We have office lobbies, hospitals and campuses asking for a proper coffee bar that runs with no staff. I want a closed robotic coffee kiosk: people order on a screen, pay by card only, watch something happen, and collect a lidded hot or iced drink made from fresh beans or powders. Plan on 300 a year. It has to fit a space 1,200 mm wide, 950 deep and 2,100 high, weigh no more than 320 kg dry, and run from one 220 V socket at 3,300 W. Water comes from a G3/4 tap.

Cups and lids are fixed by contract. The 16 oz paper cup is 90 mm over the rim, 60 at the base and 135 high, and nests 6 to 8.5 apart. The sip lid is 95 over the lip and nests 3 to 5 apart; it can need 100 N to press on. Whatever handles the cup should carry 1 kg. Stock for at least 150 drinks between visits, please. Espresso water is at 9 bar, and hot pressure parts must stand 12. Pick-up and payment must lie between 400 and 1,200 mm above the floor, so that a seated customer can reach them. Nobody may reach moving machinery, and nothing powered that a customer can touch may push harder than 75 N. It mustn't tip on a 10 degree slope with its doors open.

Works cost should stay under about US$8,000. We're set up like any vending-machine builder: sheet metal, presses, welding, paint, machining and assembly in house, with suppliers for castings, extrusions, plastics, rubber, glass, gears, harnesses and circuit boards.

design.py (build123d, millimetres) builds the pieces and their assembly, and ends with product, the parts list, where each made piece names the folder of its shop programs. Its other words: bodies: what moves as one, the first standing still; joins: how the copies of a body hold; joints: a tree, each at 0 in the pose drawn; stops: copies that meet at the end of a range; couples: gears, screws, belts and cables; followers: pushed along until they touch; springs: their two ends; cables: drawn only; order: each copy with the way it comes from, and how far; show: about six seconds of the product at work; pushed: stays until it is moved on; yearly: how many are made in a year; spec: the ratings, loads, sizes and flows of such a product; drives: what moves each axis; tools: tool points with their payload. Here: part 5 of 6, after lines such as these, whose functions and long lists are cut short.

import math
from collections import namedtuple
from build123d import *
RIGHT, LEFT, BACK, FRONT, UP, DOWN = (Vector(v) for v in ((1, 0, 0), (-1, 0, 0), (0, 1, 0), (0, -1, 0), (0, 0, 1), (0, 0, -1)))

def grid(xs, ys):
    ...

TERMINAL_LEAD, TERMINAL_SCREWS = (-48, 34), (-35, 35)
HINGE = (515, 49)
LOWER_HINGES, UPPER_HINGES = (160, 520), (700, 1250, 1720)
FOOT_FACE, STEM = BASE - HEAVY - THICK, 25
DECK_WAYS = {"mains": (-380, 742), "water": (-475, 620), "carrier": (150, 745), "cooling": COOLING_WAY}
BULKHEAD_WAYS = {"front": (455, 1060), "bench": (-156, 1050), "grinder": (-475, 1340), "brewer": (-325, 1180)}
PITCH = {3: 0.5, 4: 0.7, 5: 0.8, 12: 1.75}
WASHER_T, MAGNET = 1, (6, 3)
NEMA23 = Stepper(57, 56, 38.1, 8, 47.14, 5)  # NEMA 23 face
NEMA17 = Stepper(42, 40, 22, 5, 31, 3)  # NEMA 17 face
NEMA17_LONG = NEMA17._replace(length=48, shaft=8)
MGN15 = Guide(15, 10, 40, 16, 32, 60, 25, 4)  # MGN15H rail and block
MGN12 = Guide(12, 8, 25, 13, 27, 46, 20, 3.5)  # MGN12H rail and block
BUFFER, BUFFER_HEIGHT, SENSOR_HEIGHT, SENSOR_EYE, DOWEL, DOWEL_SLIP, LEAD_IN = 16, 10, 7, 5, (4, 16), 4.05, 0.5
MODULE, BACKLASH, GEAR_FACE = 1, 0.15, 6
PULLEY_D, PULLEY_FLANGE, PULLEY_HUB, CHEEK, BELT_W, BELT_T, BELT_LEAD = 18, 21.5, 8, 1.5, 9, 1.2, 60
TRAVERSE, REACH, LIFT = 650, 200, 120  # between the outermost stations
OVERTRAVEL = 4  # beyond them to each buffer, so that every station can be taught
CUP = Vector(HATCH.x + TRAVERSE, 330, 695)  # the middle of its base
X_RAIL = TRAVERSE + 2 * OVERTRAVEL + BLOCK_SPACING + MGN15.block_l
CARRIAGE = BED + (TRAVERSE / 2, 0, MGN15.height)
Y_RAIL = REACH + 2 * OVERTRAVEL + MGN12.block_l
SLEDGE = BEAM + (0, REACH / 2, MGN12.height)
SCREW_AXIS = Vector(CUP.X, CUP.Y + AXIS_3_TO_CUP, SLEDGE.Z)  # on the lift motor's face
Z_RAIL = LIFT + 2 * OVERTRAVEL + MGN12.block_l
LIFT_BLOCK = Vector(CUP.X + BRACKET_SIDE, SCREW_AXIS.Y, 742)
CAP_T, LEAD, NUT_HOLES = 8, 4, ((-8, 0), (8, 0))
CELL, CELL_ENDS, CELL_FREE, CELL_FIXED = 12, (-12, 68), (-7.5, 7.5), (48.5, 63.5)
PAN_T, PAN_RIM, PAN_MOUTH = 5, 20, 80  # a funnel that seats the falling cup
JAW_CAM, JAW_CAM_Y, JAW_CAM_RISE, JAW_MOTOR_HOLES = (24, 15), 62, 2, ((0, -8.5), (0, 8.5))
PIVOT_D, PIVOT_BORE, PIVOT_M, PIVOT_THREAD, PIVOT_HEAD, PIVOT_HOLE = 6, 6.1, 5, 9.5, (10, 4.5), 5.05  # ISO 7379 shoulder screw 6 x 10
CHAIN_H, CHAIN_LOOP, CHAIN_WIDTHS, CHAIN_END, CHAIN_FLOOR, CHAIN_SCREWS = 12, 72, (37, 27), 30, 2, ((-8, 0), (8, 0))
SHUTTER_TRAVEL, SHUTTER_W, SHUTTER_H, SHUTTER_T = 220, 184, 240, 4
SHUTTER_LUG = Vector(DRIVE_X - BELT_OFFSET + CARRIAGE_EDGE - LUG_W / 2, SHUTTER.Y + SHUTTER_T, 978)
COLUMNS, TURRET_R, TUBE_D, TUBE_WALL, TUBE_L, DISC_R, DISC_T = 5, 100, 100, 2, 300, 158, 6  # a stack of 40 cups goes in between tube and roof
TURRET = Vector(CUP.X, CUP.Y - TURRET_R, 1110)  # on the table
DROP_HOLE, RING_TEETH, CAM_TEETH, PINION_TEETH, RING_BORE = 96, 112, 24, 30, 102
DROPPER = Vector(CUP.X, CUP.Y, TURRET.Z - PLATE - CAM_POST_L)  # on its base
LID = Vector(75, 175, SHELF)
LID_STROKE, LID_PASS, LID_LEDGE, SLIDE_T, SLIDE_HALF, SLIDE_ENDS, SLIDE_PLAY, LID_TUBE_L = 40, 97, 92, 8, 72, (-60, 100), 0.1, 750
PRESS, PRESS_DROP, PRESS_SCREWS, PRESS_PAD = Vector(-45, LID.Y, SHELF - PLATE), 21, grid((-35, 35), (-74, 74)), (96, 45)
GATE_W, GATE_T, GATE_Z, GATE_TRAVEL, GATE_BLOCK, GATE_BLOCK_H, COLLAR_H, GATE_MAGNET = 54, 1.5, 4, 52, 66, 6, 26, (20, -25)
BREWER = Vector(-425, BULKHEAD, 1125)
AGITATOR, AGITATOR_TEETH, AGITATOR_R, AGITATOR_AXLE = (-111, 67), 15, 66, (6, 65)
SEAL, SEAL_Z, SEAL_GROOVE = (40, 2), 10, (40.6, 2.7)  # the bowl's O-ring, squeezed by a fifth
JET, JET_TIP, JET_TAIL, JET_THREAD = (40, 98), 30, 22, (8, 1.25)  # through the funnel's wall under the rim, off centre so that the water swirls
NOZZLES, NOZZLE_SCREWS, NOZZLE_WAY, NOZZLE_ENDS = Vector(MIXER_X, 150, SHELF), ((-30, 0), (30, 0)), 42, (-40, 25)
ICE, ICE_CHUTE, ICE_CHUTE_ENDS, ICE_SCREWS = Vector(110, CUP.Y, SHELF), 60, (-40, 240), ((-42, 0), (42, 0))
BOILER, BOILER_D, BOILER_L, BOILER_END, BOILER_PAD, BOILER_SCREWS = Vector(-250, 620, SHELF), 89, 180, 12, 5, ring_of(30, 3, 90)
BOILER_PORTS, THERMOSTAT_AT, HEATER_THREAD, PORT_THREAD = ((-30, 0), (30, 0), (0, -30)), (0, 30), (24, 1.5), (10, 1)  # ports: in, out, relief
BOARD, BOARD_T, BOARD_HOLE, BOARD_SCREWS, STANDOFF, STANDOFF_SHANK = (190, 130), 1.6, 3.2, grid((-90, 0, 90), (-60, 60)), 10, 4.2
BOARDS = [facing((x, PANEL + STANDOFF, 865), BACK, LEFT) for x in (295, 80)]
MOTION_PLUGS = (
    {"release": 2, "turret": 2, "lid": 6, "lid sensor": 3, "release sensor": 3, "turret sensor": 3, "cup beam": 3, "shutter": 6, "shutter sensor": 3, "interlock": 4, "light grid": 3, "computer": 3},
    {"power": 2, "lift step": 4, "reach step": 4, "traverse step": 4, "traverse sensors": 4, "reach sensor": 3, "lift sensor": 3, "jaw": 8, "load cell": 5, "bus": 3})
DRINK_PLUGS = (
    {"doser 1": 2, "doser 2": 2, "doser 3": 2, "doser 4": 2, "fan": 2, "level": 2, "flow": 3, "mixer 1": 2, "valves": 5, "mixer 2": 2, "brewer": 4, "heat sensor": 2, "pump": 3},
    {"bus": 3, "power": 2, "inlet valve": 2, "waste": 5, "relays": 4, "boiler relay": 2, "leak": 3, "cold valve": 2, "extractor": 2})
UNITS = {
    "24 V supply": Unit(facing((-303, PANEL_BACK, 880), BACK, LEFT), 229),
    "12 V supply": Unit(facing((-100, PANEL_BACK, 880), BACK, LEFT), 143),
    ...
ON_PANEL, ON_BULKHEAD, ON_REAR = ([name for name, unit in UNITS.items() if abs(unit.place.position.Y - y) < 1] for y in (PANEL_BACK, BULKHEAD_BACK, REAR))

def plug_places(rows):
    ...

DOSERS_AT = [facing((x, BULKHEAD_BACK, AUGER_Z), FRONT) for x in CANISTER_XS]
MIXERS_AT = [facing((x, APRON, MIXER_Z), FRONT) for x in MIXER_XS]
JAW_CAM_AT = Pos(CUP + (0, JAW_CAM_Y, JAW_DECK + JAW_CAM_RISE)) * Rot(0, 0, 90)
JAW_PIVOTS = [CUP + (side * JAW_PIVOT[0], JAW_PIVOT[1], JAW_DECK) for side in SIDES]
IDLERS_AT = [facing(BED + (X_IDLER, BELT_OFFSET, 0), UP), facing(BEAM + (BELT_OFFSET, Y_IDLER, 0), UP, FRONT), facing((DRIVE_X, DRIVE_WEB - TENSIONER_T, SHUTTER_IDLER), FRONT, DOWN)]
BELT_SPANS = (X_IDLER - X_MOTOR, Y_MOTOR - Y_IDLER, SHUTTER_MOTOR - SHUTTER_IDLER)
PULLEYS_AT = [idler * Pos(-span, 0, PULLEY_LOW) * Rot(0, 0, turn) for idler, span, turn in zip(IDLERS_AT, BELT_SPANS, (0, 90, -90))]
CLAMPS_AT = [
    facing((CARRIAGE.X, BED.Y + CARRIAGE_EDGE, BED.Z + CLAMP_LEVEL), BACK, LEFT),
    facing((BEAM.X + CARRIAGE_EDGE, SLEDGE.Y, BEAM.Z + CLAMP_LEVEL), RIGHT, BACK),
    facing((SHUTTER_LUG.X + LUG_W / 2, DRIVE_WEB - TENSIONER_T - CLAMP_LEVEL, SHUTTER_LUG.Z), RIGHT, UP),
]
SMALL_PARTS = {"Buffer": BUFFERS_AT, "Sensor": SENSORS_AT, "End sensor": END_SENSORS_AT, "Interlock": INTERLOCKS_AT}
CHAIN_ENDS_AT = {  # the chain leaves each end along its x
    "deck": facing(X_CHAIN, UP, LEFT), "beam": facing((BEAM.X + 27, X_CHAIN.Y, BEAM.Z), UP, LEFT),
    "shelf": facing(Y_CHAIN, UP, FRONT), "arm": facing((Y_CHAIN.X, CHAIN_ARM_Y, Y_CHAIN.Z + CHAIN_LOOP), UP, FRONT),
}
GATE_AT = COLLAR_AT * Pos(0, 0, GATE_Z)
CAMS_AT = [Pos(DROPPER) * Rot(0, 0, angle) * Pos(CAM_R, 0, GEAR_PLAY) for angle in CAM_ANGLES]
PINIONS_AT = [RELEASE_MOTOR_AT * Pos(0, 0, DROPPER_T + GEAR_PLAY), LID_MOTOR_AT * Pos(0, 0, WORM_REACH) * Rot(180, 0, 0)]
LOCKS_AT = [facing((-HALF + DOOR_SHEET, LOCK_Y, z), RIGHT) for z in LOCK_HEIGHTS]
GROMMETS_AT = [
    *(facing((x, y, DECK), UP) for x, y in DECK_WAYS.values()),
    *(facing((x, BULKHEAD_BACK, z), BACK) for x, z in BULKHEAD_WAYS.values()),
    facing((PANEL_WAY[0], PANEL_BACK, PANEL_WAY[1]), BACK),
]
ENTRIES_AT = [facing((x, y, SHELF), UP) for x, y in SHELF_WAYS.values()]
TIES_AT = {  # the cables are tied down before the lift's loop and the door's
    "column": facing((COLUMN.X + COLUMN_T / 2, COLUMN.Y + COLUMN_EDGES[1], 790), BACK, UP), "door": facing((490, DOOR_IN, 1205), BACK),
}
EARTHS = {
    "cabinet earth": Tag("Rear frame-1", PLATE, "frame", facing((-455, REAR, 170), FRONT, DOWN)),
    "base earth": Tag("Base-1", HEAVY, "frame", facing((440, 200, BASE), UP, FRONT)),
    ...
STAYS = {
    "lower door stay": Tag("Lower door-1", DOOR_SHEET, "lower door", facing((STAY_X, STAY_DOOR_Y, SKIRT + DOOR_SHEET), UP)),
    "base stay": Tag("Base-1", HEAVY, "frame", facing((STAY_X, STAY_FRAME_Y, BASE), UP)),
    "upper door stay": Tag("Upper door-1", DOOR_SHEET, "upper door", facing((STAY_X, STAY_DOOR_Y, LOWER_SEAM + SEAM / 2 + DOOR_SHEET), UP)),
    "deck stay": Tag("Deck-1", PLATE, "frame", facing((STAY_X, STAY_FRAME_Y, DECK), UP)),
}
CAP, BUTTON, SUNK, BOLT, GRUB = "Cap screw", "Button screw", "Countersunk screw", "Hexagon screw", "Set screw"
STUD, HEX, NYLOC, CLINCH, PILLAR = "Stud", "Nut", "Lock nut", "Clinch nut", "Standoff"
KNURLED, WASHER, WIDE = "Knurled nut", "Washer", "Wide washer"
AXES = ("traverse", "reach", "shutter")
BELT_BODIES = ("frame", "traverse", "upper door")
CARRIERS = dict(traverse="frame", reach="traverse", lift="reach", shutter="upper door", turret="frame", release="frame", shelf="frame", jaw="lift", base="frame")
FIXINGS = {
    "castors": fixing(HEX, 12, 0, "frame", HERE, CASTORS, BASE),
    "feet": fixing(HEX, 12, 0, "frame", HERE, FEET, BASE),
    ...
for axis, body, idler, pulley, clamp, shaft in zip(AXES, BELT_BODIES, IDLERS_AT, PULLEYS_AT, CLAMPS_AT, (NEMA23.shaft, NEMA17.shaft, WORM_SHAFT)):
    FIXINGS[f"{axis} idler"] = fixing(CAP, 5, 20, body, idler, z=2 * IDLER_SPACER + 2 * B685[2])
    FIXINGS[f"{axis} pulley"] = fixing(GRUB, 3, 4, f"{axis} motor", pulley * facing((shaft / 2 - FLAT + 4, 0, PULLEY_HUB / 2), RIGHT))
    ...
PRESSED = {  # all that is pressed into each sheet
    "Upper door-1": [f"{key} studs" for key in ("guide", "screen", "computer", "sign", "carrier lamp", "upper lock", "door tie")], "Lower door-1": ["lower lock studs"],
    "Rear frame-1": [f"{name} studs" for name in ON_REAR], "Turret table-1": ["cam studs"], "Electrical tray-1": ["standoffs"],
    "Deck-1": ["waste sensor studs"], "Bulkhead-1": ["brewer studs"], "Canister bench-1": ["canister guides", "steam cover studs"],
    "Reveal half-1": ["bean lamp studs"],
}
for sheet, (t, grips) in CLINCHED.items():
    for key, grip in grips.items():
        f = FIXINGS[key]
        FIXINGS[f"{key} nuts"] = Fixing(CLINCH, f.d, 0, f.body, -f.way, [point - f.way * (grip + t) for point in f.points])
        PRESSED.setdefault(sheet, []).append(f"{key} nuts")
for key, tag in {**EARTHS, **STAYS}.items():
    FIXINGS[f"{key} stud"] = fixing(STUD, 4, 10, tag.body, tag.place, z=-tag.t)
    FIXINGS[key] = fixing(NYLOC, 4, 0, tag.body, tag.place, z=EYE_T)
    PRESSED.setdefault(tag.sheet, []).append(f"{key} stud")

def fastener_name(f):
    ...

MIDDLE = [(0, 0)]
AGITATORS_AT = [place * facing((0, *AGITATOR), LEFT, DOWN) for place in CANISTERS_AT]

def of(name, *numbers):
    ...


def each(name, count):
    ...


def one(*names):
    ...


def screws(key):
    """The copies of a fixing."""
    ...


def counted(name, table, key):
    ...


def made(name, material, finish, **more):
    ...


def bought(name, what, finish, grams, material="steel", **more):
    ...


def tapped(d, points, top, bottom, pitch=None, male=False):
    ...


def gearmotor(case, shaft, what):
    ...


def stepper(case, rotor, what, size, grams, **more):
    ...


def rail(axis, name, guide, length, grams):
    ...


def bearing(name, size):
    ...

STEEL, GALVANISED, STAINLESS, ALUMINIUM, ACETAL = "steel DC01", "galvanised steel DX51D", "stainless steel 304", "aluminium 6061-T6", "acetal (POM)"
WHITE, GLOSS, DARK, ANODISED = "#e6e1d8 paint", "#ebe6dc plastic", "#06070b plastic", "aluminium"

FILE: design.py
STANDARDS = {CAP: "ISO4762", BUTTON: "ISO7380", SUNK: "ISO10642", BOLT: "ISO4017", GRUB: "ISO4026", NYLOC: "ISO10511", STUD: "STUD", HEX: "ISO4032", CLINCH: "CLINCH", PILLAR: "STANDOFF",
             KNURLED: "DIN466", WASHER: "ISO7089"}
A2 = {"material": STAINLESS, "finish": "stainless steel"}  # screws and nuts get splashed and washed; clinch parts are zinc-plated steel
LIFT_MOTOR = "NEMA 17 stepper 0.6 N m 1.7 A with Tr8x4 lead screw, end journal and brass nut"
BREWER_UNIT, CARD_READER = "espresso brewer unit 7 to 14 g", "card terminal 12 V 6 W with display, chip, swipe and contactless reader"
AUGER_UNIT = "wire auger 18 x 220 with dog hub, captive in a snap-in bush with lip seal"
PIECES = {}
for entry in [
    *(made(name, STEEL, WHITE) for name in ("Base", "Side wall", "Roof", "Lock post", "Hinge post", "Deck", "Shelf", "Bulkhead", "Canister bench", "Grinder shelf", "Rear frame",
                                            "Inlet hood", "Rear cover", "Lower door", "Upper door", "Door head", "Reveal half")),
    *(made(name, "mild steel S235", WHITE) for name in ("Door lug", "Door stop", "Foot plate", "Lid chute")), made("Hinge lug", "mild steel S235", "zinc steel"),
    *(made(name, GALVANISED, "zinc steel") for name in ("Electrical tray", "Chain trough")), made("Lid knife", "stainless steel 420", "stainless steel"),
    made("Hopper gate", "stainless steel 430", "stainless steel"), *(made(name, ACETAL, "black plastic") for name in ("Gate collar", "Hopper socket")),
    *(made(name, STAINLESS, "stainless steel") for name in ("Hatch liner half", "Belt anvil", "Lift bracket", "Turret table", "Shutter drive plate", "Lid press plate", "Canister retainer", "Nozzle", "Nozzle block",
                                                            "Ice chute", "Ice chute collar", "Grounds chute", "Grounds chute collar", "Drip tray", "Drain spigot", "Boiler shell", "Dip tube", "Turret steady",
                                                            "Turret spindle", "Hatch guard", "Hatch baffle", "Chain shelf", "Chain arm", "Steam cover", "Small nozzle", "Drip tray side")),
    made("Boiler bottom", STAINLESS, "stainless steel"),
    made("Boiler lid", STAINLESS, "stainless steel", threads=tapped(HEATER_THREAD[0], MIDDLE, 0, BOILER_END + 3, HEATER_THREAD[1]) + tapped(PORT_THREAD[0], BOILER_PORTS, 0, BOILER_END + 3, PORT_THREAD[1])),
    *(made(name, "stainless steel 303", "stainless steel") for name in ("Idler spacer", "Cam post", "Lid post", "Jaw cam", "Hinge pin")),
    *(made(name, ALUMINIUM, ANODISED) for name in ("Traverse bed", "Traverse carriage", "Reach beam", "Reach carriage", "Lift column", "Lift cap", "Tensioner", "Shutter tensioner", "Idler", "Shutter lug",
                                                   "Turret housing", "Turret hub", "Dropper base", "Lid bridge")),
    *(made(name, ACETAL, "white plastic") for name in ("Shutter guide", "Jaw", "Cup pan", "Release cam", "Lid slide", "Ring gear")),
    made("Pinion", "brass C360", "brass"),
    made("Shutter", "PC", DARK), made("Low pane", "acrylic", DARK), made("Bean pane", "acrylic", "clear"), made("Window mask", "card", "#c4a487 plastic"),
    made("Receipt plate", "acrylic", "#f4f1f0 plastic"), made("Hatch frame", "acrylic", GLOSS), made("Turret disc", "acrylic", "grey plastic"), made("Magazine tube", "acrylic", "clear"),
    made("Lid tube", "acrylic", "clear"), made("Shutter edge", "foam", "black rubber"), made("Press pad", "silicone", "white rubber"),
    made("Bean hopper", "SAN", "#1a1613 plastic"), made("Hopper lid", "PP", "black plastic"), made("Canister", "PP", "#e9e6df plastic"), made("Canister lid", "PP", "#e9e6df plastic"),
    made("Spout", "PP", "white plastic"), *(made(name, "PP", "#1f2f9c plastic") for name in ("Mixer bowl", "Grounds funnel")), made("Door gasket", "foam", "black rubber"), made("Boiler pad", "phenolic laminate", "brown plastic"),
    made("Motion board", "FR4", "green plastic"), made("Drink board", "FR4", "green plastic"),
    *(bought(f"{name} glass", f"toughened glass 4 mm, back-printed white, {name.lower()} pane", GLOSS, grams, "glass") for name, grams in (("Upper", 5850), ("Middle", 3130), ("Lower", 5510))),
    bought("Touch screen", "32-inch open-frame touch monitor 12 V 48 W", DARK, 11000),
    bought("Card terminal", CARD_READER, "#101014 plastic", 330, "ABS", threads=tapped(4, grid(TERMINAL_SCREWS, (0,)), 0, 7.9)), bought("Terminal display", CARD_READER, "#aebcf0 plastic", 10, "glass"),
    bought("Computer", "Android box computer with 4G modem 12 V 15 W", "black paint", 650), bought("Sign lamp", "LED light box 12 V 4 W", "white plastic", 180, "PC"),
    bought("Bean lamp", "LED lamp module 12 V 1.5 W, warm white, with diffuser and plug", "#ffe45c plastic", 25, "PC"),
    bought("Carrier lamp", "LED light bar 12 V 4 W, warm white, with diffuser and plug", "#ffe45c plastic", 80, "PC"),
    bought("Lock", "keyed hook lock", "chrome", 70), bought("Lock hook", "keyed hook lock", "chrome", 35),
    bought("Hinge bush", "flanged polymer bush 8 x 10 x 5", "grey plastic", 1, ACETAL), bought("Keeper washer", "wide washer M4, DIN 9021", "zinc steel", 1),
    bought("Stay eye", "swaged eye M4 for 2 mm wire rope", "stainless steel", 1, STAINLESS), bought("Earth terminal", "crimp ring terminal M4", "copper", 1, "copper"),
    bought("Tie mount", "screw-on saddle for cable ties", "white plastic", 1, "PA6"),
    bought("Castor", "castor 75 mm with M12 stem, 120 kg", "dark grey plastic", 520, threads=tapped(12, MIDDLE, FOOT_FACE, FOOT_FACE + STEM, male=True)),
    bought("Levelling foot", "levelling foot M12 with lock nut", "zinc steel", 230, threads=tapped(12, MIDDLE, FOOT_FACE, FOOT_FACE + STEM, male=True)),
    bought("Grommet", "snap-in cable bushing for a 70 mm hole", "black plastic", 9, "PA6"), bought("Hose grommet", "snap-in cable bushing for a 16 mm hole", "black plastic", 1, "PA6"),
    bought("Buffer", "polyurethane stop sleeve 16 x 10", "black rubber", 1, "TPU"), bought("Sensor", "photoelectric sensor 24 V NPN, top view, background suppression set from 2 to 50 mm, with plug", "black plastic", 8, "ABS"),
    bought("End sensor", "photoelectric sensor 24 V NPN, end view, background suppression set from 2 to 50 mm, with plug", "black plastic", 8, "ABS"),
    bought("Interlock", "magnetic safety switch 24 V 0.4 A, two contacts, with plug", "red plastic", 8, "PA6"), {"Magnet": {"bought": f"MAGNET {MAGNET[0]}x{MAGNET[1]}"}},
    bought("Light grid", "light grid strip 24 V, 21 beams 10 apart, emitter or receiver", "black plastic", 60, "PC"),
    bought("Cable entry", "snap-in cable entry IP65 for a 70 mm hole, 25 high, with gasket and split rubber insert", "black plastic", 45, "PA6"),
    *(bought(f"{axis} chain end", f"end bracket with strain relief, for energy chain {CHAIN_H} x {width} R28", "black plastic", 6, "PA6") for axis, width in zip(("Traverse", "Reach"), CHAIN_WIDTHS)),
    bought("Wide washer M4", "wide washer M4, DIN 9021", "stainless steel", 1, STAINLESS),
    bought("Pulley", "timing pulley HTD 3M, 20 teeth, bore 8", "aluminium", 12, "aluminium", threads=[{"male": False, "d": 3, "pitch": PITCH[3], "from": [PULLEY_D / 2, 0, PULLEY_HUB / 2], "to": [4, 0, PULLEY_HUB / 2]}]),
    bought("Reach pulley", "timing pulley HTD 3M, 20 teeth, bore 5", "aluminium", 14, "aluminium", threads=[{"male": False, "d": 3, "pitch": PITCH[3], "from": [PULLEY_D / 2, 0, PULLEY_HUB / 2], "to": [2.5, 0, PULLEY_HUB / 2]}]),
    *(bought(f"{axis.title()} belt", f"timing belt HTD {2 * span + BELT_LEAD}-3M-9", "black rubber", round(span / 18), "rubber") for axis, span in zip(AXES, BELT_SPANS)),
    bought("Belt clamp", "toothed clamp plate for HTD 3M belt", "aluminium", 9, "aluminium"),
    bearing("Idler", 685), bearing("Lift", 685), bearing("Turret", 6802), {"Dowel": {"bought": f"ISO2338 {DOWEL[0]}x{DOWEL[1]}"}},
    rail("Traverse", "MGN15H", MGN15, X_RAIL, (840, 92)), rail("Reach", "MGN12H", MGN12, Y_RAIL, (160, 54)), rail("Lift", "MGN12H", MGN12, Z_RAIL, (108, 54)),
    stepper("Traverse stepper", "Traverse rotor", "NEMA 23 stepper motor 1.2 N m 2.8 A, tapped flange", NEMA23, (500, 200)),
    stepper("Reach stepper", "Reach rotor", "NEMA 17 stepper motor 0.45 N m 1.7 A", NEMA17, (210, 70)),
    stepper("Lift stepper", "Lead screw", LIFT_MOTOR, NEMA17_LONG, (280, 160)),
    bought("Lead nut", LIFT_MOTOR, "brass", 14, "brass", threads=tapped(3, NUT_HOLES, 0, -4)),
    bought("Load cell", "bar load cell 30 kg, safe to 45 kg, 12 x 12 x 80", "aluminium", 29, "aluminium", threads=tapped(4, grid((0,), CELL_FREE), -PAN_T, -PAN_T - CELL)),
    bought("Jaw gearmotor", "25 mm DC gear motor 24 V 30 rpm 0.5 N m with Hall encoder", "zinc steel", 95, threads=tapped(3, JAW_MOTOR_HOLES, 0, -5)),
    bought("Jaw motor shaft", "25 mm DC gear motor 24 V 30 rpm 0.5 N m with Hall encoder", "steel", 5),
    bought("Jaw pivot", "shoulder screw ISO 7379 6 x 10, M5", "stainless steel", 6, STAINLESS, threads=tapped(PIVOT_M, MIDDLE, 0, -PIVOT_THREAD, male=True)),
    made("Jaw spring", STAINLESS, "stainless steel"), bought("Cup", "paper cup 16 oz", "#b98a5a plastic", 14, "card", prop=True),
    gearmotor("Shutter gearmotor", "Shutter motor shaft", "50:1, 100 rpm 0.5 N m, with Hall encoder"), gearmotor("Turret gearmotor", "Turret motor shaft", "5 rpm 3 N m"),
    gearmotor("Release gearmotor", "Release motor shaft", "24 rpm 1.5 N m"), gearmotor("Lid gearmotor", "Lid motor shaft", "27 rpm 1 N m, with Hall encoder"),
    gearmotor("Doser gearmotor", "Doser motor shaft", "100 rpm 0.5 N m"),
    bought("Brewer gearmotor", "DC gear motor 24 V 500:1, 6 rpm 12 N m, with cam switch", "black plastic", 1100), bought("Brewer motor shaft", "DC gear motor 24 V 500:1, 6 rpm 12 N m, with cam switch", "steel", 100),
    bought("Brewer frame", BREWER_UNIT, "#c9a877 plastic", 1300, "PPS-GF40"), bought("Brewer crank", BREWER_UNIT, "#c9a877 plastic", 250, "PPS-GF40"),
    bought("Grinder", "coffee grinder, 64 mm flat burrs, 220 V 350 W with thermal cut-out, rubber throat collar and mounts", "dark grey paint", 5200),
    bought("Auger", AUGER_UNIT, "stainless steel", 40, STAINLESS), bought("Auger bush", AUGER_UNIT, "white plastic", 5, ACETAL),
    bought("Doser dog", "push-on drive dog, six pointed teeth, for an 8 mm D-shaft", "white plastic", 5, ACETAL), bought("Agitator wheel", "canister agitator wheel 132, 15 teeth", "white plastic", 18, ACETAL),
    {"Agitator axle": {"bought": f"ISO2338 {AGITATOR_AXLE[0]}x{AGITATOR_AXLE[1]}", **A2}},
    bought("Steam socket", "snap-in socket with hose tail 16, for a 20 mm hole", "white plastic", 4, "PP"), bought("Extractor", "steam extractor 24 V 6 W with powder trap", "black plastic", 280, "PP"),
    bought("Cold valve", "solenoid valve 24 V 8 W with 0.8 mm restrictor, on a tee with a non-return valve in its run", "stainless steel", 240, STAINLESS),
    bought("Leak sensor", "leak sensor 24 V NPN", "blue plastic", 20, "PP"), bought("Waste sensor", "ultrasonic level switch 24 V NPN, 50 to 500 mm", "blue plastic", 25, "ABS"),
    bought("Mixer motor", "whipper motor 24 V 30 W 20000 rpm with sealed seat", "#2e9c3f plastic", 240), bought("Whipper", "whipper motor 24 V 30 W 20000 rpm with sealed seat", "white plastic", 60),
    {"Bowl seal": {"bought": f"ORING {SEAL[0]}x{SEAL[1]}", "material": "silicone"}},
    bought("Water jet", "bulkhead hose tail M8 with jet", "stainless steel", 9, STAINLESS, threads=tapped(JET_THREAD[0], MIDDLE, 0, -11, JET_THREAD[1], True)),
    bought("Relief valve", "safety valve 12 bar M10x1 with seal and hose tail", "stainless steel", 40, STAINLESS, threads=tapped(PORT_THREAD[0], MIDDLE, 0, -9, PORT_THREAD[1], True)),
    bought("Ice maker", "auger ice maker head 220 V 80 W with 1.5 kg store, gate, level sensor and controller", "stainless steel", 19000, STAINLESS),
    bought("Condensing unit", "condensing unit R513A (non-flammable) 220 V 220 W with fan", "black paint", 16000),
    bought("Heater", "screw-in heater 220 V 2700 W with seal, earth tag, NTC sensor and thermal fuse", "stainless steel", 320, STAINLESS, threads=tapped(HEATER_THREAD[0], MIDDLE, 0, -12, HEATER_THREAD[1], True)),
    bought("Thermostat", "manual-reset thermostat 125 C 250 V 16 A, M4 stud", "black plastic", 10, threads=tapped(4, MIDDLE, 0, -5, male=True)),
    bought("Boiler fitting", "push-in fitting M10x1 with seal, for 6 mm PTFE tube", "stainless steel", 14, STAINLESS, threads=tapped(PORT_THREAD[0], MIDDLE, 0, -9, PORT_THREAD[1], True)),
    bought("Boiler jacket", "silicone foam pipe insulation, 13 thick", "dark grey rubber", 110, "foam"),
    bought("Pump", "gear pump 24 V 60 W with its bypass set to 9 bar, on rubber mounts", "dark grey paint", 1600), bought("Air break", "air-break tank 2 L with float switch and overflow", "#e9e6df plastic", 420, "PP"),
    bought("Flow meter", "turbine flow meter 24 V", "white plastic", 45, "PP"), bought("Valve block", "block of four solenoid valves 24 V 8 W, the brewer's three-way, the others with 0.8 mm restrictors", "stainless steel", 820, STAINLESS),
    bought("Water filter", "water filter cartridge with head and stand", "#dfe6ee plastic", 2300, "PP"), bought("Inlet valve", "inlet solenoid valve G3/4 24 V 6 W with overflow device", "#e8c21c plastic", 160, "PA6"),
    bought("Exhaust fan", "fan 120 mm 24 V 4 W", "black plastic", 190, "PBT-GF30"), bought("Door switch", "door interlock switch 24 V 3 A with service key", "black plastic", 45, "PA6"),
    bought("Power inlet", "power entry unit 250 V 20 A with cord gland and clamp, two 16 A fuses and main switch", "black plastic", 260, "PA6 V0"),
    bought("Drive supply", "enclosed power supply 24 V 350 W", "aluminium", 760, "aluminium"), bought("Computer supply", "enclosed power supply 12 V 100 W", "aluminium", 340, "aluminium"),
    bought("Leakage breaker", "leakage breaker 20 A 30 mA, shrouded", "light grey plastic", 220, "PA6 V0"), bought("Noise filter", "mains filter 250 V 20 A, shrouded", "zinc steel", 240),
    bought("Contactor", "contactor 25 A, 24 V coil, shrouded", "dark grey plastic", 380, "PA6 V0"), bought("Boiler relay", "solid-state relay 25 A with heat sink, shrouded", "black plastic", 320, "PA6 V0"),
    bought("Terminal block", "shrouded terminal block with earth bar and three 10 A relays", "light grey plastic", 260, "PA6 V0"), bought("Stepper driver", "stepper driver 24 V 4.2 A", "black paint", 280),
    bought("Waste bucket", "bucket 18 L", "#2b55b5 plastic", 800, "PP"), bought("Grounds bin", "waste bin 24 L", "dark grey plastic", 1100, "PP"),
    *({fastener_name(f): {"bought": fastener_name(f).replace(f.kind, STANDARDS[f.kind]), **({} if f.kind in (STUD, CLINCH, PILLAR) else A2)}} for f in FIXINGS.values() if f.kind in STANDARDS),
]:
    PIECES.update(entry)

TENSIONERS = ["Tensioner-1", "Tensioner-2", "Shutter tensioner-1"]
EYES = {**dict(zip(EARTHS, each("Earth terminal", len(EARTHS)))), **dict(zip(STAYS, each("Stay eye", len(STAYS))))}
TIE_MOUNTS = dict(zip(TIES_AT, each("Tie mount", len(TIES_AT))))
CHAIN_ENDS = dict(zip(CHAIN_ENDS_AT, each("Traverse chain end", 2) + each("Reach chain end", 2)))
BODIES = {
    "frame": ["Base-1"],
    "lower door": one("Lower door", "Lower glass", "Lock") + of("Door lug", 1, 2) + of("Hinge bush", 1, 2),
    "upper door": one("Upper door", "Door head", "Upper glass", "Middle glass", "Low pane", "Bean pane", "Window mask", "Receipt plate", "Hatch frame", "Touch screen", "Card terminal",
                      "Terminal display", "Computer", "Sign lamp", "Bean lamp", "Carrier lamp", "Shutter drive plate", "Shutter gearmotor", "Hatch baffle")
    + ["Lock-2"] + of("Door lug", 3, 4, 5) + of("Hinge bush", 3, 4, 5) + each("Shutter guide", 2) + each("Hatch liner half", 2) + each("Light grid", 2) + each("Reveal half", 2),
    "lower lock": ["Lock hook-1"], "upper lock": ["Lock hook-2"],
    "shutter": one("Shutter", "Shutter edge", "Shutter lug", "Magnet"), "shutter motor": ["Shutter motor shaft-1", "Pulley-2"],
    "traverse": one("Traverse carriage", "Reach beam", "Reach rail", "Reach stepper", "Chain shelf") + each("Traverse block", 2) + each("Dowel", 2), "traverse motor": one("Traverse rotor", "Pulley"),
    "reach": one("Reach carriage", "Reach block", "Lift column", "Lift rail", "Lift stepper", "Lift cap", "Lift bearing outer ring", "Chain arm"), "reach motor": one("Reach rotor", "Reach pulley"),
    "lift": one("Lift bracket", "Hatch guard", "Lift block", "Lead nut", "Load cell", "Cup pan", "Jaw gearmotor", "Cup", "Jaw spring") + each("Jaw pivot", 2), "lift motor": one("Lead screw", "Lift bearing inner ring"),
    "jaw cam": one("Jaw cam", "Jaw motor shaft"), "left jaw": ["Jaw-1"], "right jaw": ["Jaw-2"],
    "turret": one("Turret hub", "Turret motor shaft", "Turret spindle") + each("Turret disc", 2) + each("Magazine tube", COLUMNS) + each("Turret bearing inner ring", 2),
    "cup release": ["Release cam-1"], **{f"release cam {n}": of("Release cam", n) for n in (2, 3, 4)}, "release ring": ["Ring gear-1"], "release motor": one("Release motor shaft", "Pinion"),
    "lid separator": ["Lid slide-1", *each("Lid knife", 2)], "hopper gate": ["Hopper gate-1"], "lid motor": ["Lid motor shaft-1", "Pinion-2"],
    "brewer crank": one("Brewer crank", "Brewer motor shaft"),
    **{f"doser {n}": of("Auger", n) + of("Doser dog", n) + of("Doser motor shaft", n) for n in (1, 2, 3, 4)},
    **{f"agitator {n}": of("Agitator wheel", n) for n in (1, 2, 3, 4)}, **{f"mixer {n}": of("Whipper", n) for n in (1, 2)},
}
for n, (axis, body) in enumerate(zip(AXES, BELT_BODIES), 1):
    BODIES[f"{axis} idler"] = of("Idler", n) + of("Idler bearing outer ring", 2 * n - 1, 2 * n)
    BODIES[body] += [TENSIONERS[n - 1]] + of("Idler bearing inner ring", 2 * n - 1, 2 * n) + of("Idler spacer", 2 * n - 1, 2 * n) + one(f"{axis.title()} belt")
    BODIES[axis] += of("Belt anvil", n) + of("Belt clamp", n)
for name, table in SMALL_PARTS.items():
    for key in table:
        BODIES[CARRIERS[key]] += counted(name, table, key)
for key, f in FIXINGS.items():
    BODIES[f.body] += screws(key)
for key, copy in EYES.items():
    BODIES[FIXINGS[key].body].append(copy)
for key, copy in TIE_MOUNTS.items():
    BODIES[FIXINGS[f"{key} tie"].body].append(copy)
for key, copy in CHAIN_ENDS.items():
    BODIES[FIXINGS[f"{key} chain end"].body].append(copy)


def joined(how, first, *others):
    return [[first, other, how] for other in others]


def paired(how, firsts, seconds):
    return [[a, b, how] for a, b in zip(firsts, seconds)]


JOINS = [
    # spot welds where sheets lap, TIG seams at butts, lugs and stainless
    *(join for wall in each("Side wall", 2) for join in joined("weld", wall, *one("Base", "Deck", "Shelf", "Bulkhead", "Roof", "Rear frame"))),
    *paired("weld", each("Side wall", 2), one("Lock post", "Hinge post")), *joined("weld", "Side wall-1", "Grinder shelf-1"), *joined("weld", "Canister bench-1", "Grinder shelf-1"),
    *joined("weld", "Bulkhead-1", *one("Shelf", "Canister bench", "Grinder shelf")), *joined("weld", "Shelf-1", "Canister bench-1"), *joined("weld", "Rear frame-1", *one("Roof", "Inlet hood")),
    *joined("weld", "Base-1", *each("Foot plate", 4)), *joined("weld", "Shelf-1", "Lid chute-1"), *joined("weld", "Nozzle block-1", *each("Nozzle", 2), *each("Small nozzle", 3)), *joined("weld", "Boiler lid-1", "Dip tube-1"),
    *joined("weld", "Lock post-1", *each("Door stop", 2)), *joined("weld", "Drip tray-1", *each("Drip tray side", 2)), *joined("weld", "Hatch liner half-1", "Hatch liner half-2", "Hatch baffle-1"),
    *joined("weld", "Lower door-1", *of("Door lug", 1, 2)), *joined("weld", "Upper door-1", "Door head-1", *of("Door lug", 3, 4, 5), *each("Reveal half", 2)),
    *paired("weld", one("Ice chute", "Grounds chute", "Drip tray"), one("Ice chute collar", "Grounds chute collar", "Drain spigot")), *joined("weld", "Boiler shell-1", *one("Boiler bottom", "Boiler lid")),
    # structural tape under glass and panes, solvent cement in the turret, epoxy for the lid tube, spindle and magnet, silicone for the foam
    *joined("glue", "Lower door-1", "Lower glass-1"), *joined("glue", "Upper door-1", *one("Upper glass", "Middle glass", "Low pane", "Hatch frame")),
    *joined("glue", "Bean pane-1", *each("Reveal half", 2), "Window mask-1"), *joined("glue", "Card terminal-1", "Terminal display-1"), *joined("glue", "Upper glass-1", "Receipt plate-1"), *joined("glue", "Lock post-1", *each("Door gasket", 4)),
    *(join for disc in each("Turret disc", 2) for join in joined("glue", disc, *each("Magazine tube", COLUMNS))), *joined("glue", "Lid bridge-1", "Lid tube-1"),
    *joined("glue", "Turret spindle-1", "Turret hub-1", "Turret disc-2"),
    *paired("glue", one("Shutter", "Shutter lug"), one("Shutter edge", "Magnet")),
    *paired("press", each("Hinge lug", 5), each("Hinge pin", 5)), *paired("press", each("Doser motor shaft", 4), each("Doser dog", 4)), *paired("press", each("Canister", 4), each("Agitator axle", 4)),
    *paired("press", each("Door lug", 5), each("Hinge bush", 5)), *joined("press", "Traverse carriage-1", *each("Dowel", 2)), *joined("press", "Boiler shell-1", "Boiler jacket-1"),
    *(join for sheet, keys in PRESSED.items() for key in keys for join in joined("press", sheet, *screws(key))),
    *paired("press", of("Idler", 1, 1, 2, 2, 3, 3), each("Idler bearing outer ring", 6)), *joined("press", "Lift cap-1", "Lift bearing outer ring-1"), *joined("press", "Lead screw-1", "Lift bearing inner ring-1"),
    *joined("press", "Turret housing-1", *each("Turret bearing outer ring", 2)), *joined("press", "Turret hub-1", *each("Turret bearing inner ring", 2)),
    # these come off by hand for washing: a bowl slides over its O-ring, a spout is pushed up its taper until it is tight
    *(join for holder in ("Mixer motor", "Mixer bowl") for join in paired("press", each(holder, 2), each("Bowl seal", 2))), *paired("press", each("Canister", 4), each("Spout", 4)),
    *joined("press", "Grinder-1", "Gate collar-1"),
    *paired("snap", ["Deck-1"] * len(DECK_WAYS) + ["Bulkhead-1"] * len(BULKHEAD_WAYS) + ["Electrical tray-1"], each("Grommet", len(GROMMETS_AT))),
    *joined("snap", "Shelf-1", *each("Cable entry", len(ENTRIES_AT))), *joined("snap", "Canister bench-1", *each("Hose grommet", 2), *each("Steam socket", 2)),
    *paired("snap", each("Canister", 4), each("Auger bush", 4)), *joined("snap", "Lid press plate-1", "Press pad-1"), *joined("press", "Gate collar-1", "Magnet-2"),
    *paired("rests", one("Hopper lid", "Grounds chute collar", "Waste bucket", "Grounds bin", "Cup"), one("Bean hopper", "Deck", "Base", "Base", "Cup pan")),
    *paired("rests", each("Drip tray side", 2), ["Deck-1"] * 2), *joined("rests", "Grounds funnel-1", "Grounds chute-1"),
    *paired("rests", each("Canister lid", 4), each("Canister", 4)), *paired("rests", each("Canister", 4), ["Canister bench-1"] * 4),
]


def joint(name, kind, on, at, axis, span=None, **more):
    return {"name": name, "type": kind, "on": on, "moves": name, "at": at, "axis": axis, **({"range": span} if span else {}), **more}


def z_of(place):
    return (place * Pos(0, 0, 1)).position - place.position


JAW_RANGE = [0, 11]  # from the cup, which they press; without one they would close a degree further, on to the cam
JOINTS = [
    joint("traverse", "slide", "frame", CARRIAGE, LEFT, [-OVERTRAVEL, TRAVERSE + OVERTRAVEL]),
    joint("reach", "slide", "traverse", SLEDGE, FRONT, [-OVERTRAVEL, REACH + OVERTRAVEL]),
    joint("lift", "slide", "reach", LIFT_BLOCK, UP, [-OVERTRAVEL, LIFT + OVERTRAVEL]),
    joint("jaw cam", "hinge", "lift", JAW_CAM_AT.position, UP, [-180, 180]),
    joint("shutter", "slide", "upper door", SHUTTER_LUG, UP, [0, SHUTTER_TRAVEL]),
    joint("turret", "hinge", "frame", TURRET, UP),
    joint("cup release", "hinge", "frame", CAMS_AT[0].position, DOWN),
    joint("lid separator", "slide", "frame", LID + (0, 0, SLIDE_T / 2), FRONT, [0, LID_STROKE]),
    joint("brewer crank", "hinge", "frame", BREWER, FRONT),
    *(joint(f"doser {n}", "hinge", "frame", place.position, FRONT) for n, place in enumerate(DOSERS_AT, 1)),
    *(joint(f"mixer {n}", "hinge", "frame", place.position, FRONT) for n, place in enumerate(MIXERS_AT, 1)),
    *(joint(f"{axis} {wheel}", "hinge", body, place.position, z_of(place)) for wheel, places in (("motor", PULLEYS_AT), ("idler", IDLERS_AT)) for axis, body, place in zip(AXES, BELT_BODIES, places)),
    joint("lift motor", "hinge", "reach", SCREW_AXIS, UP),
    joint("left jaw", "hinge", "lift", JAW_PIVOTS[0], DOWN, JAW_RANGE), joint("right jaw", "hinge", "lift", JAW_PIVOTS[1], UP, JAW_RANGE),
    joint("release ring", "hinge", "frame", DROPPER, UP), joint("release motor", "hinge", "frame", PINIONS_AT[0].position, DOWN),
    *(joint(f"release cam {n}", "hinge", "frame", CAMS_AT[n - 1].position, DOWN) for n in (2, 3, 4)),
    joint("lid motor", "hinge", "frame", PINIONS_AT[1].position, UP),
    *(joint(f"agitator {n}", "hinge", "frame", place.position, LEFT) for n, place in enumerate(AGITATORS_AT, 1)),
    joint("hopper gate", "slide", "frame", GATE_AT.position, FRONT, [0, GATE_TRAVEL]),
    *(joint(f"{door} door", "hinge", "frame", [*HINGE, z[0]], UP, [0, 90], after={f"{door} lock": 90}) for door, z in (("lower", LOWER_HINGES), ("upper", UPPER_HINGES))),
    *(joint(f"{door} lock", "hinge", f"{door} door", place.position, RIGHT, [0, 90], holds_by=of("Lock", n) + of("Lock hook", n)) for n, (door, place) in enumerate(zip(("lower", "upper"), LOCKS_AT), 1)),
]


def stop(name, at, *between):
    return {"joint": name, "at": at, "between": between}


STOPS = [
    stop("traverse", -OVERTRAVEL, "Traverse block-2", "Buffer-2"), stop("traverse", TRAVERSE + OVERTRAVEL, "Traverse block-1", "Buffer-1"),
    stop("reach", -OVERTRAVEL, "Reach block-1", "Buffer-4"), stop("reach", REACH + OVERTRAVEL, "Reach block-1", "Buffer-3"),
    stop("lift", -OVERTRAVEL, "Lift block-1", "Buffer-5"), stop("lift", LIFT + OVERTRAVEL, "Lift block-1", "Buffer-6"),
    stop("shutter", 0, "Shutter lug-1", "Buffer-7"), stop("shutter", SHUTTER_TRAVEL, "Shutter lug-1", "Buffer-8"),
    stop("lid separator", 0, "Lid slide-1", "Lid post-1"), stop("lid separator", LID_STROKE, "Lid slide-1", "Lid post-1"),
    stop("hopper gate", 0, "Hopper gate-1", "Gate collar-1"), stop("hopper gate", GATE_TRAVEL, *screws("gate stop"), "Gate collar-1"),
    stop("lower door", 0, "Lower door-1", "Door stop-1"), stop("lower door", 90, "Lower door-1", "Hinge lug-1"),
    stop("upper door", 0, "Upper door-1", "Door stop-2"), stop("upper door", 90, "Upper door-1", "Hinge lug-3"),
    stop("lower lock", 0, "Lock hook-1", "Lock post-1"), stop("upper lock", 0, "Lock hook-2", "Lock post-1"),
]
PULLEYS = ["Pulley-1", "Reach pulley-1", "Pulley-2"]


def belt_ratio(axis):
    """Degrees of the pulley for each mm of its slide; the run that the clamp grips gives the sense: -6, +6 and -6 for traverse, reach and shutter."""
    pulley, clamp = PULLEYS_AT[AXES.index(axis)], CLAMPS_AT[AXES.index(axis)]
    run = z_of(pulley).cross(clamp.position - pulley.position)
    return math.copysign(360 / BELT_LEAD, run.dot(next(j["axis"] for j in JOINTS if j["name"] == axis)))


COUPLES = [
    *({"follows": f"{axis} motor", "drive": axis, "ratio": belt_ratio(axis), "between": [pulley, f"Belt clamp-{n}"], "belt": f"{axis.title()} belt-1"} for n, (axis, pulley) in enumerate(zip(AXES, PULLEYS), 1)),
    *({"follows": f"{axis} idler", "drive": f"{axis} motor", "between": [f"Idler-{n}", pulley], "belt": f"{axis.title()} belt-1"} for n, (axis, pulley) in enumerate(zip(AXES, PULLEYS), 1)),
    {"follows": "lift motor", "drive": "lift", "ratio": -360 / LEAD, "between": one("Lead screw", "Lead nut"), "unit": True},
    {"follows": "release ring", "drive": "cup release", "ratio": CAM_TEETH / RING_TEETH, "between": one("Ring gear", "Release cam")},
    *({"follows": f"release cam {n}", "drive": "release ring", "ratio": RING_TEETH / CAM_TEETH, "between": [f"Release cam-{n}", "Ring gear-1"]} for n in (2, 3, 4)),
    {"follows": "release motor", "drive": "release ring", "ratio": RING_TEETH / PINION_TEETH, "between": one("Pinion", "Ring gear")},
    {"follows": "lid motor", "drive": "lid separator", "ratio": 360 / (math.pi * MODULE * PINION_TEETH), "between": ["Pinion-2", "Lid slide-1"]},
]


def drive(name, by, rated, peak, speed):
    return {"joint": name, "by": by, "rated": rated, "peak": peak, "speed": speed, "brake": False}


DRIVES = [  # each geared motor has a bridge, and its peak is what that bridge's current limit lets it give
    drive("traverse", one("Traverse stepper", "Traverse rotor"), 80, 110, 200), drive("reach", one("Reach stepper", "Reach rotor"), 30, 42, 150),
    drive("lift", one("Lift stepper", "Lead screw"), 150, 280, 40), drive("jaw cam", one("Jaw gearmotor", "Jaw motor shaft"), 0.5, 1, 180),
    drive("shutter", one("Shutter gearmotor", "Shutter motor shaft"), 40, 40, 100), drive("turret", one("Turret gearmotor", "Turret motor shaft"), 3, 6, 30),
    drive("cup release", one("Release gearmotor", "Release motor shaft"), 1, 2, 180), drive("lid separator", one("Lid gearmotor", "Lid motor shaft"), 60, 120, 40),
    drive("brewer crank", one("Brewer gearmotor", "Brewer motor shaft"), 12, 15, 36),
    *(drive(f"doser {n}", of("Doser gearmotor", n) + of("Doser motor shaft", n), 0.5, 1, 600) for n in (1, 2, 3, 4)),
    *(drive(f"mixer {n}", of("Mixer motor", n) + of("Whipper", n), 0.012, 0.04, 120000) for n in (1, 2)),
]


def put(copies, way=None, travel=60):
    return {"put": copies, **({"from": way, "travel": travel} if way else {})}


def via(copies, *path):
    return {"put": copies, "path": path}


def fasten(*keys):
    """Screws and nuts come from where their heads face, clinch parts from the far side."""
    return [put(screws(key), FIXINGS[key].way * (-1 if FIXINGS[key].kind in (STUD, PILLAR) else 1), FIXINGS[key].length + 25) for key in keys]


def reach_in(key, *path):
    """Screws that come round a corner: the path runs from their place outward."""
    return via(screws(key), *path)


def group(name, *steps):
    return {"group": name, "steps": steps}


def clinched(sheet):
    """A sheet with its nuts and studs, which are pressed in before anything is welded to it."""
    return [put([sheet]), *fasten(*PRESSED[sheet])]


def prepared(name, *path, more=()):
    return [group(name.lower(), *clinched(f"{name}-1"), *more), via([f"@{name.lower()}"], *path)]


def eyes(*keys):
    return [step for key in keys for step in (put([EYES[key]], FIXINGS[key].way, 15), *fasten(key))]


def ties(*keys):
    return [step for key in keys for step in (put([TIE_MOUNTS[key]], FIXINGS[f"{key} tie"].way, 15), *fasten(f"{key} tie"))]


def small_parts(key, way):
    return [step for name, table in SMALL_PARTS.items() if key in table for step in (put(counted(name, table, key), way, 20), *fasten(f"{key} {name.lower()}s"))]


def chain_ends(*keys):
    return [step for key in keys for step in (put([CHAIN_ENDS[key]], UP, 20), *fasten(f"{key} chain end"))]


def unit(name, key, travel=60):
    return [put(one(name), z_of(UNITS[key].place), travel), *fasten(key)]


def belt_drive(n, motor):
    """Motor with its pulley, tensioner, idler and belt."""
    axis, way = AXES[n - 1], z_of(IDLERS_AT[n - 1])
    rings = [of("Idler bearing inner ring", k) + of("Idler bearing outer ring", k) for k in (2 * n - 1, 2 * n)]
    geared = [group(f"{axis} motor", put(motor), put([PULLEYS[n - 1]], way, 30), *fasten(f"{axis} pulley")), put([f"@{axis} motor"], -way, 40), *fasten(f"{axis} motor")]
    if axis == "shutter":
        geared = [put(motor, -way, 40), *fasten("shutter motor"), put([PULLEYS[n - 1]], way, 30), *fasten("shutter pulley")]
    return [*geared, put([TENSIONERS[n - 1]], way, 20), *fasten(f"{axis} tensioner", *[f"{axis} jack"] * (axis != "shutter")), put(of("Idler spacer", 2 * n - 1), way, 20),
            group(f"{axis} idler", put(of("Idler", n)), *(put(pair, way, 20) for pair in rings)), put([f"@{axis} idler"], way, 30), put(of("Idler spacer", 2 * n), way, 20), *fasten(f"{axis} idler"),
            {"put": one(f"{axis.title()} belt"), "in_place": "wound"}]


def belt_clamp(n):
    way = z_of(IDLERS_AT[n - 1])
    return [put(of("Belt anvil", n), way, 30), put(of("Belt clamp", n), way, 30), *fasten(f"{AXES[n - 1]} clamp")]


def door_hardware(n, door, lugs):
    return [put(of("Hinge bush", *lugs), DOWN, 12), via(of("Lock", n) + of("Lock hook", n), RIGHT * 30, BACK * 100), *fasten(f"{door} lock"), *eyes(f"{door} door earth", f"{door} door stay")]

CABINET = [
    *clinched("Base-1"), put(each("Foot plate", 4), DOWN), put(["Side wall-1"], LEFT), put(["Side wall-2"], RIGHT), put(one("Lock post", "Hinge post"), FRONT),
    *prepared("Deck", UP * 1300), *prepared("Shelf", UP * 900, more=[put(["Lid chute-1"], DOWN)]), *prepared("Bulkhead", UP * 900),
    *prepared("Grinder shelf", FRONT * 10, RIGHT * 45, FRONT * 400), *prepared("Canister bench", UP * 5, FRONT * 420),
    put(["Roof-1"], UP, 100), *prepared("Rear frame", BACK * 100, more=[put(["Inlet hood-1"], FRONT)]),
    put(each("Door stop", 2), FRONT),
    # the cabinet is painted here, its threads and earthing spots masked
    *(step for n in range(1, 6) for step in (group(f"hinge {n}", put(of("Hinge lug", n)), put(of("Hinge pin", n), DOWN, 25)), put([f"@hinge {n}"], FRONT))),
    *(reach_in(key, BACK * 40, LEFT * 50, FRONT * 120) for key in ("hinge washers", "hinges")),
    *eyes("cabinet earth", "base earth", "base stay", "deck stay"), put(each("Hose grommet", 2) + each("Steam socket", 2), FRONT, 200),
    *small_parts("base", UP), via(["Waste sensor-1"], DOWN * 40, FRONT * 200), reach_in("waste sensor", DOWN * 40, FRONT * 200),
    via(["Chain trough-1"], UP * 20, FRONT * 620), *fasten("trough"), *chain_ends("deck"),
    put(each("Water jet", 2), FRONT, 200), reach_in("jets", BACK * 40, RIGHT * 300, FRONT * 300),
    put(each("Castor", 4) + each("Levelling foot", 4), DOWN), *(reach_in(key, UP * 40, FRONT * 760) for key in ("castors", "feet")), put(each("Door gasket", 4), FRONT, 20),
    *(via(of(name, n), z_of(place) * 20, UP * 50, RIGHT * math.copysign(60, -place.position.X), BACK * 420)
      for name, places in (("Grommet", GROMMETS_AT[:-1]), ("Cable entry", ENTRIES_AT)) for n, place in enumerate(places, 1)),
    *unit("Power inlet", "power inlet"), *unit("Inlet valve", "inlet valve"), *unit("Water filter", "water filter", 20),
    via(["Condensing unit-1"], UP * 25, FRONT * 800), reach_in("condenser", UP * 330, FRONT * 800),
]
WATER = [
    via(one("Brewer gearmotor", "Brewer motor shaft"), BACK * 60, RIGHT * 40, BACK * 340), reach_in("brewer motor", BACK * 130, RIGHT * 40, BACK * 270),
    via(["Air break-1"], BACK * 60, RIGHT * 60, BACK * 340), reach_in("air break", BACK * 120, RIGHT * 60, BACK * 280),
    *unit("Flow meter", "flow meter"), *unit("Valve block", "valve block"), *unit("Cold valve", "cold valve"), *unit("Extractor", "extractor"), *unit("Exhaust fan", "fan"), *unit("Leak sensor", "leak sensor"),
    put(each("Doser gearmotor", 4) + each("Doser motor shaft", 4), BACK, 400), *fasten("doser motors"), put(each("Doser dog", 4), FRONT, 440),
    group("boiler", put(["Boiler bottom-1"]), put(["Boiler shell-1"], UP, 20), group("boiler lid", put(["Boiler lid-1"]), put(["Dip tube-1"], DOWN, 20)),
          put(["@boiler lid"], UP, 180), put(["Boiler jacket-1"], UP, 220), put(["Heater-1"], UP, 190),
          put(each("Boiler fitting", 2) + one("Thermostat", "Relief valve"), UP, 40)),
    put(["Boiler pad-1"], UP), via(["@boiler"], UP * 50, BACK * 300), reach_in("boiler", DOWN * 60, FRONT * 660),
    *unit("Pump", "pump"), put(["Lid press plate-1"], DOWN), *fasten("press plate"), put(["Press pad-1"], DOWN),
    group("grounds chute", put(["Grounds chute-1"]), put(["Grounds chute collar-1"], DOWN, 30)), via(["@grounds chute"], UP * 6, RIGHT * 40, FRONT * 420),
    via(["Grounds funnel-1"], UP * 51, FRONT * 60, RIGHT * 30, FRONT * 380),
    group("drip tray", put(["Drip tray-1"]), put(["Drip tray side-1"], FRONT, 20), put(["Drip tray side-2"], BACK, 20), put(["Drain spigot-1"], DOWN, 20)), via(["@drip tray"], UP * 12, FRONT * 400),
]
CARRIER = [
    group("holder", put(["Lift bracket-1"]), put(["Lead nut-1"], DOWN, 15), *fasten("lead nut"), via(one("Jaw gearmotor", "Jaw motor shaft"), DOWN * 13, FRONT * 40), *fasten("jaw motor"),
          put(["Jaw cam-1"], UP, 20), *fasten("jaw cam"), put(["Load cell-1"], DOWN, 20), *fasten("load cell"), reach_in("load cell lock", UP * 6, LEFT * 50), put(["Cup pan-1"], UP, 20), *fasten("cup pan"),
          put(each("Jaw", 2), UP, 20), put(each("Jaw pivot", 2), UP, 30), *fasten("jaw pivot lock", "left post nut", "right post nut", "left spring post", "right spring post"), put(["Jaw spring-1"], UP, 20),
          group("guard", *clinched("Hatch guard-1"), *small_parts("jaw", BACK)), put(["@guard"], UP, 130), *fasten("guard")),
    group("carrier", put(["Traverse bed-1"]), put(["Traverse rail-1"], UP), *fasten("traverse rail"), *belt_drive(1, one("Traverse stepper", "Traverse rotor")),
          put(each("Traverse block", 2), RIGHT, 150), *small_parts("traverse", UP), put(["Traverse carriage-1"], UP), *fasten("traverse blocks"), put(each("Dowel", 2), UP, 20), *belt_clamp(1)),
    via(["@carrier"], UP * 95, LEFT * 30, FRONT * 600), reach_in("bed", UP * 120, FRONT * 600),
    group("reach axis", put(["Reach beam-1"]), put(["Reach rail-1"], UP), *fasten("reach rail"), *belt_drive(2, one("Reach stepper", "Reach rotor")), put(["Reach block-1"], BACK, 60), *small_parts("reach", UP),
          *prepared("Chain shelf", RIGHT * 30), *fasten("chain shelf"), *chain_ends("beam", "shelf"),
          group("lift axis", put(["Lift column-1"]), put(["Lift rail-1"], LEFT), *fasten("lift rail"), put(["Lift block-1"], DOWN, 60), *small_parts("lift", LEFT), *ties("column"),
                put(["@holder"], LEFT), *fasten("lift block"), put(["Reach carriage-1"], DOWN), *fasten("column"), put(one("Lift stepper", "Lead screw"), DOWN, 240), *fasten("lift motor")),
          put(["@lift axis"], UP, 80), *fasten("reach block"), *belt_clamp(2), *prepared("Chain arm", RIGHT * 30, UP * 250), *fasten("chain arm"), *chain_ends("arm"),
          group("lift cap", put(["Lift cap-1"]), put(one("Lift bearing inner ring", "Lift bearing outer ring"), UP, 20)), put(["@lift cap"], UP, 20), *fasten("lift cap")),
    via(["@reach axis"], UP * 50, LEFT * 40, FRONT * 640), *fasten("beam"),
]
DISPENSERS = [
    *small_parts("shelf", UP), via(["Door switch-1"], BACK * 12, UP * 5, RIGHT * 60, FRONT * 160), *fasten("door switch"),
    group("nozzles", put(["Nozzle block-1"]), put(each("Nozzle", 2) + each("Small nozzle", 3), UP, 70)), put(["@nozzles"], UP), *fasten("nozzle block"),
    group("ice chute", put(["Ice chute-1"]), put(["Ice chute collar-1"], DOWN)), put(["@ice chute"], UP), *fasten("ice chute"),
    group("dropper", put(["Dropper base-1"]), put(one("Release gearmotor", "Release motor shaft"), DOWN), *fasten("release motor"), put(["Ring gear-1"], UP), put(["Pinion-1"], UP), *fasten("release pinion"),
          *small_parts("release", UP), put(each("Cam post", 4), UP), put(each("Release cam", 4), UP)),
    group("turret bearings", put(["Turret housing-1"]), *(put(of("Turret bearing inner ring", n) + of("Turret bearing outer ring", n), UP) for n in (1, 2)), put(["Turret hub-1"], UP)),
    group("cup dispenser", *clinched("Turret table-1"), put(["@dropper"], DOWN, 100), *fasten("dropper"), *small_parts("turret", UP),
          put(["@turret bearings"], UP), put(one("Turret gearmotor", "Turret motor shaft"), DOWN), *fasten("turret motor", "turret hub"),
          put(["Turret disc-1"], UP, 40), *fasten("turret washers", "turret disc"), put(["Turret spindle-1"], UP, 30), put(each("Magazine tube", COLUMNS), UP, 20), put(["Turret disc-2"], UP, 220)),
    via(["@cup dispenser"], UP * 15, LEFT * 20, FRONT * 400), reach_in("table", UP * 125, LEFT * 20, FRONT * 400),
    group("steady", put(["Turret steady-1"]), put(["Cam post-5"], DOWN), *fasten("steady post", "steady post lock")), via(["@steady"], UP * 35, FRONT * 450), *fasten("steady"),
    put(["Lid slide-1"], UP), put(each("Lid knife", 2), UP), *fasten("lid knife"), put(each("Lid post", 4), UP),
    group("lid drive", put(["Lid bridge-1"]), put(one("Lid gearmotor", "Lid motor shaft"), UP), *fasten("lid motor"), put(["Pinion-2"], DOWN), *fasten("lid pinion"), put(["Lid tube-1"], UP)),
    put(["@lid drive"], UP), *fasten("lid bridge"),
]
DRINKS = [
    via(one("Brewer frame", "Brewer crank"), FRONT * 150, DOWN * 20, RIGHT * 15, FRONT * 300), reach_in("brewer", FRONT * 150, RIGHT * 20, FRONT * 300),
    put(["Grinder-1"], UP), reach_in("grinder", UP * 220, FRONT * 300),
    group("hopper", put(["Gate collar-1"]), put(["Magnet-2"], DOWN, 30), put(["Hopper gate-1"], UP, 20), *fasten("gate stop", "gate stop lock"),
          put(["Hopper socket-1"], UP, 20), *fasten("gate collar"), put(["Bean hopper-1"], UP, 30), *fasten("left neck", "right neck")),
    put(["@hopper"], UP, 30), put(["Hopper lid-1"], UP, 30),
    put(each("Mixer motor", 2) + each("Whipper", 2), FRONT, 200), *fasten("mixers"), {"put": each("Bowl seal", 2), "in_place": "opened"}, put(each("Mixer bowl", 2), FRONT, 200),
    put(["Steam cover-1"], FRONT, 200), *fasten("steam cover"),
    *(step for n in (1, 2, 3, 4) for step in (group(f"canister {n}", put(of("Canister", n)), put(of("Auger", n) + of("Auger bush", n), BACK, 270), put(of("Agitator wheel", n), UP, 360),
                                                    put(of("Agitator axle", n), RIGHT, 70), put(of("Canister lid", n), UP, 20)), put([f"@canister {n}"], FRONT, 400))),
    put(["Canister retainer-1"], FRONT), *fasten("retainer"), put(each("Spout", 4), FRONT),
    via(["Ice maker-1"], UP * 45, BACK * 520), reach_in("ice maker", UP * 60, BACK * 400),
    group("electrics", *clinched("Electrical tray-1"), *eyes("tray earth"), put(of("Grommet", len(GROMMETS_AT)), BACK, 20), put(one("Motion board", "Drink board"), BACK), *fasten("boards"),
          put(one("Drive supply", "Computer supply", "Leakage breaker", "Noise filter", "Contactor", "Boiler relay", "Terminal block") + each("Stepper driver", 3), BACK), *fasten(*ON_PANEL)),
    via(["@electrics"], UP * 4, BACK * 200), reach_in("panel", UP * 335, FRONT * 640),
    via(["Grounds bin-1"], FRONT * 20, UP * 25, RIGHT * 25, FRONT * 500), put(["Waste bucket-1"], FRONT, 400), put(["Cup-1"], UP, 100),
]
DOORS = [
    group("lower door", *clinched("Lower door-1"), put(of("Door lug", 1, 2), BACK), *door_hardware(1, "lower", (1, 2)), put(["Lower glass-1"], FRONT)),
    via(["@lower door"], UP * 12, FRONT * 200),
    group("shutter drive", *clinched("Shutter drive plate-1"), *belt_drive(3, one("Shutter gearmotor", "Shutter motor shaft")), *small_parts("shutter", FRONT),
          group("shutter lug", put(["Shutter lug-1"]), put(["Magnet-1"], BACK, 20)), put(["@shutter lug"], FRONT), *belt_clamp(3),
          put(["Shutter-1"], FRONT), put(["Shutter edge-1"], DOWN, 20), *fasten("shutter washers", "shutter lug"), put(["Shutter guide-1"], LEFT), put(["Shutter guide-2"], RIGHT)),
    group("upper door", *clinched("Upper door-1"), put(["Door head-1"], UP), put(of("Door lug", 3, 4, 5), BACK),
          group("reveal", put(["Reveal half-1"]), reach_in("bean lamp studs", FRONT * 12, LEFT * 40)), put(["@reveal"], BACK), put(["Reveal half-2"], BACK), *ties("door"),
          *door_hardware(2, "upper", (3, 4, 5)), put(["Bean pane-1"], FRONT), put(["Window mask-1"], BACK), put(one("Upper glass", "Middle glass"), FRONT), put(one("Low pane", "Receipt plate"), FRONT),
          put(one("Card terminal", "Terminal display"), FRONT), *fasten("terminal"), put(one("Hatch frame", "Touch screen", "Computer", "Sign lamp", "Bean lamp", "Carrier lamp"), BACK),
          *fasten("screen washers", "screen", "computer", "sign", "bean lamp", "carrier lamp"),
          put(["@shutter drive"], BACK), *fasten("drive plate"), group("liner", put(["Hatch liner half-1"]), put(["Hatch baffle-1"], DOWN), put(["Hatch liner half-2"], DOWN)),
          put(["@liner"], BACK, 200), put(each("Light grid", 2), BACK, 200), *fasten("liner")),
    via(["@upper door"], UP * 12, FRONT * 200),
    via(each("Keeper washer", 2), UP * 30, LEFT * 60, BACK * 800), reach_in("keepers", UP * 30, LEFT * 60, BACK * 800),
    *(step for n in (1, 2) for step in (group(f"cover {n}", *clinched(f"Rear cover-{n}"), *eyes(f"cover {n} earth")), put([f"@cover {n}"], BACK))), *fasten("rear covers"),
]


def to(place, **more):
    """The move that brings the cup under a station."""
    return {"traverse": CUP.X - place.X, "reach": CUP.Y - place.Y, **more}


PASSING = 75  # the lift at which cup and guard pass under the chutes, the nozzles and the press
PRESSING = 100  # the lift at which the lid comes to the bell; the rest of the stroke is for the give of bell, carrier and deck
SHOW = [
    {"move": {"turret": 360 / COLUMNS, "jaw cam": 15, "lift": LIFT}, "seconds": 0.7}, {"move": {"cup release": 360}, "seconds": 0.6}, {"move": {"jaw cam": 0, "lift": PASSING}, "seconds": 0.3},
    {"move": to(ICE), "seconds": 0.6}, {"move": to(NOZZLES), "seconds": 0.7},
    {"move": {"brewer crank": 360, "doser 1": 360, "doser 2": 360, "doser 3": 360, "doser 4": 360, "mixer 1": 1440, "mixer 2": 1440}, "seconds": 0.9},
    {"move": to(LID), "seconds": 0.5}, {"move": {"lift": LIFT}, "seconds": 0.2}, {"move": {"lid separator": LID_STROKE}, "seconds": 0.3}, {"move": {"lift": PASSING, "lid separator": 0}, "seconds": 0.3},
    {"move": to(PRESS), "seconds": 0.3}, {"move": {"lift": PRESSING}, "seconds": 0.2}, {"move": {"lift": 60}, "seconds": 0.2},
    {"move": {"traverse": 520, "reach": 0, "lift": 0}, "seconds": 0.5}, {"move": {"traverse": TRAVERSE}, "seconds": 0.3}, {"move": {"reach": REACH}, "seconds": 0.5},
    {"move": {"jaw cam": 90}, "seconds": 0.3}, {"move": {"shutter": SHUTTER_TRAVEL}, "seconds": 0.7},
]

BLACK, GREY, RED, EARTH, HOSE, COPPER = "black rubber", "grey rubber", "red rubber", "#7fb52a rubber", "white rubber", "copper"


def route(d, finish, *corners):
    """A cable through corners, bent round each at 3.5 diameters; a body's name passes the corners after it to that body."""
    body, points = "frame", []
    for corner in corners:
        if isinstance(corner, str):
            body = corner
        elif not points or (Vector(corner) - points[-1][1]).length > 0.5:
            points.append((body, Vector(corner)))
    ways = [(b - a).normalized() for (_, a), (_, b) in zip(points, points[1:])]
    through = [[*points[0], ways[0]]]
    for (body, corner), before, after in zip(points[1:], ways, ways[1:]):
        lead = 3.5 * d * math.tan(math.radians(before.get_angle(after)) / 2)
        through += [[body, corner - before * lead, before], [body, corner + after * lead, after]] if lead > 1 else [[body, corner, after]]
    return {"d": d, "finish": finish, "through": [*through, [*points[-1], ways[-1]]]}


def legs(*moves):
    """Corners: a move such as ("y", 700) goes along that axis to that value, a point goes straight there."""
    corners = []
    for move in moves:
        if isinstance(move, tuple) and isinstance(move[0], str):
            last = next(c for c in corners[::-1] if not isinstance(c, str))
            move = Vector(*(move[1] if axis == move[0] else value for axis, value in zip("xyz", last)))
        corners.append(move if isinstance(move, str) else Vector(move))
    return corners


def wire(d, finish, *moves):
    return route(d, finish, *legs(*moves))


def on(place, x, y, z):
    return (place * Pos(x, y, z)).position


def plug(board, name):
    return on(BOARDS[board], *plug_places((MOTION_PLUGS, DRINK_PLUGS)[board])[name], BOARD_T)


def pole(name, end, across=0):
    """A terminal in the upper (1) or lower (-1) end of a unit on the electrical tray."""
    return on(UNITS[name].place, end * (UNITS[name].span / 2 - 7), across, 16)


def motor_end(place):
    return on(place, 0, 95, -18)
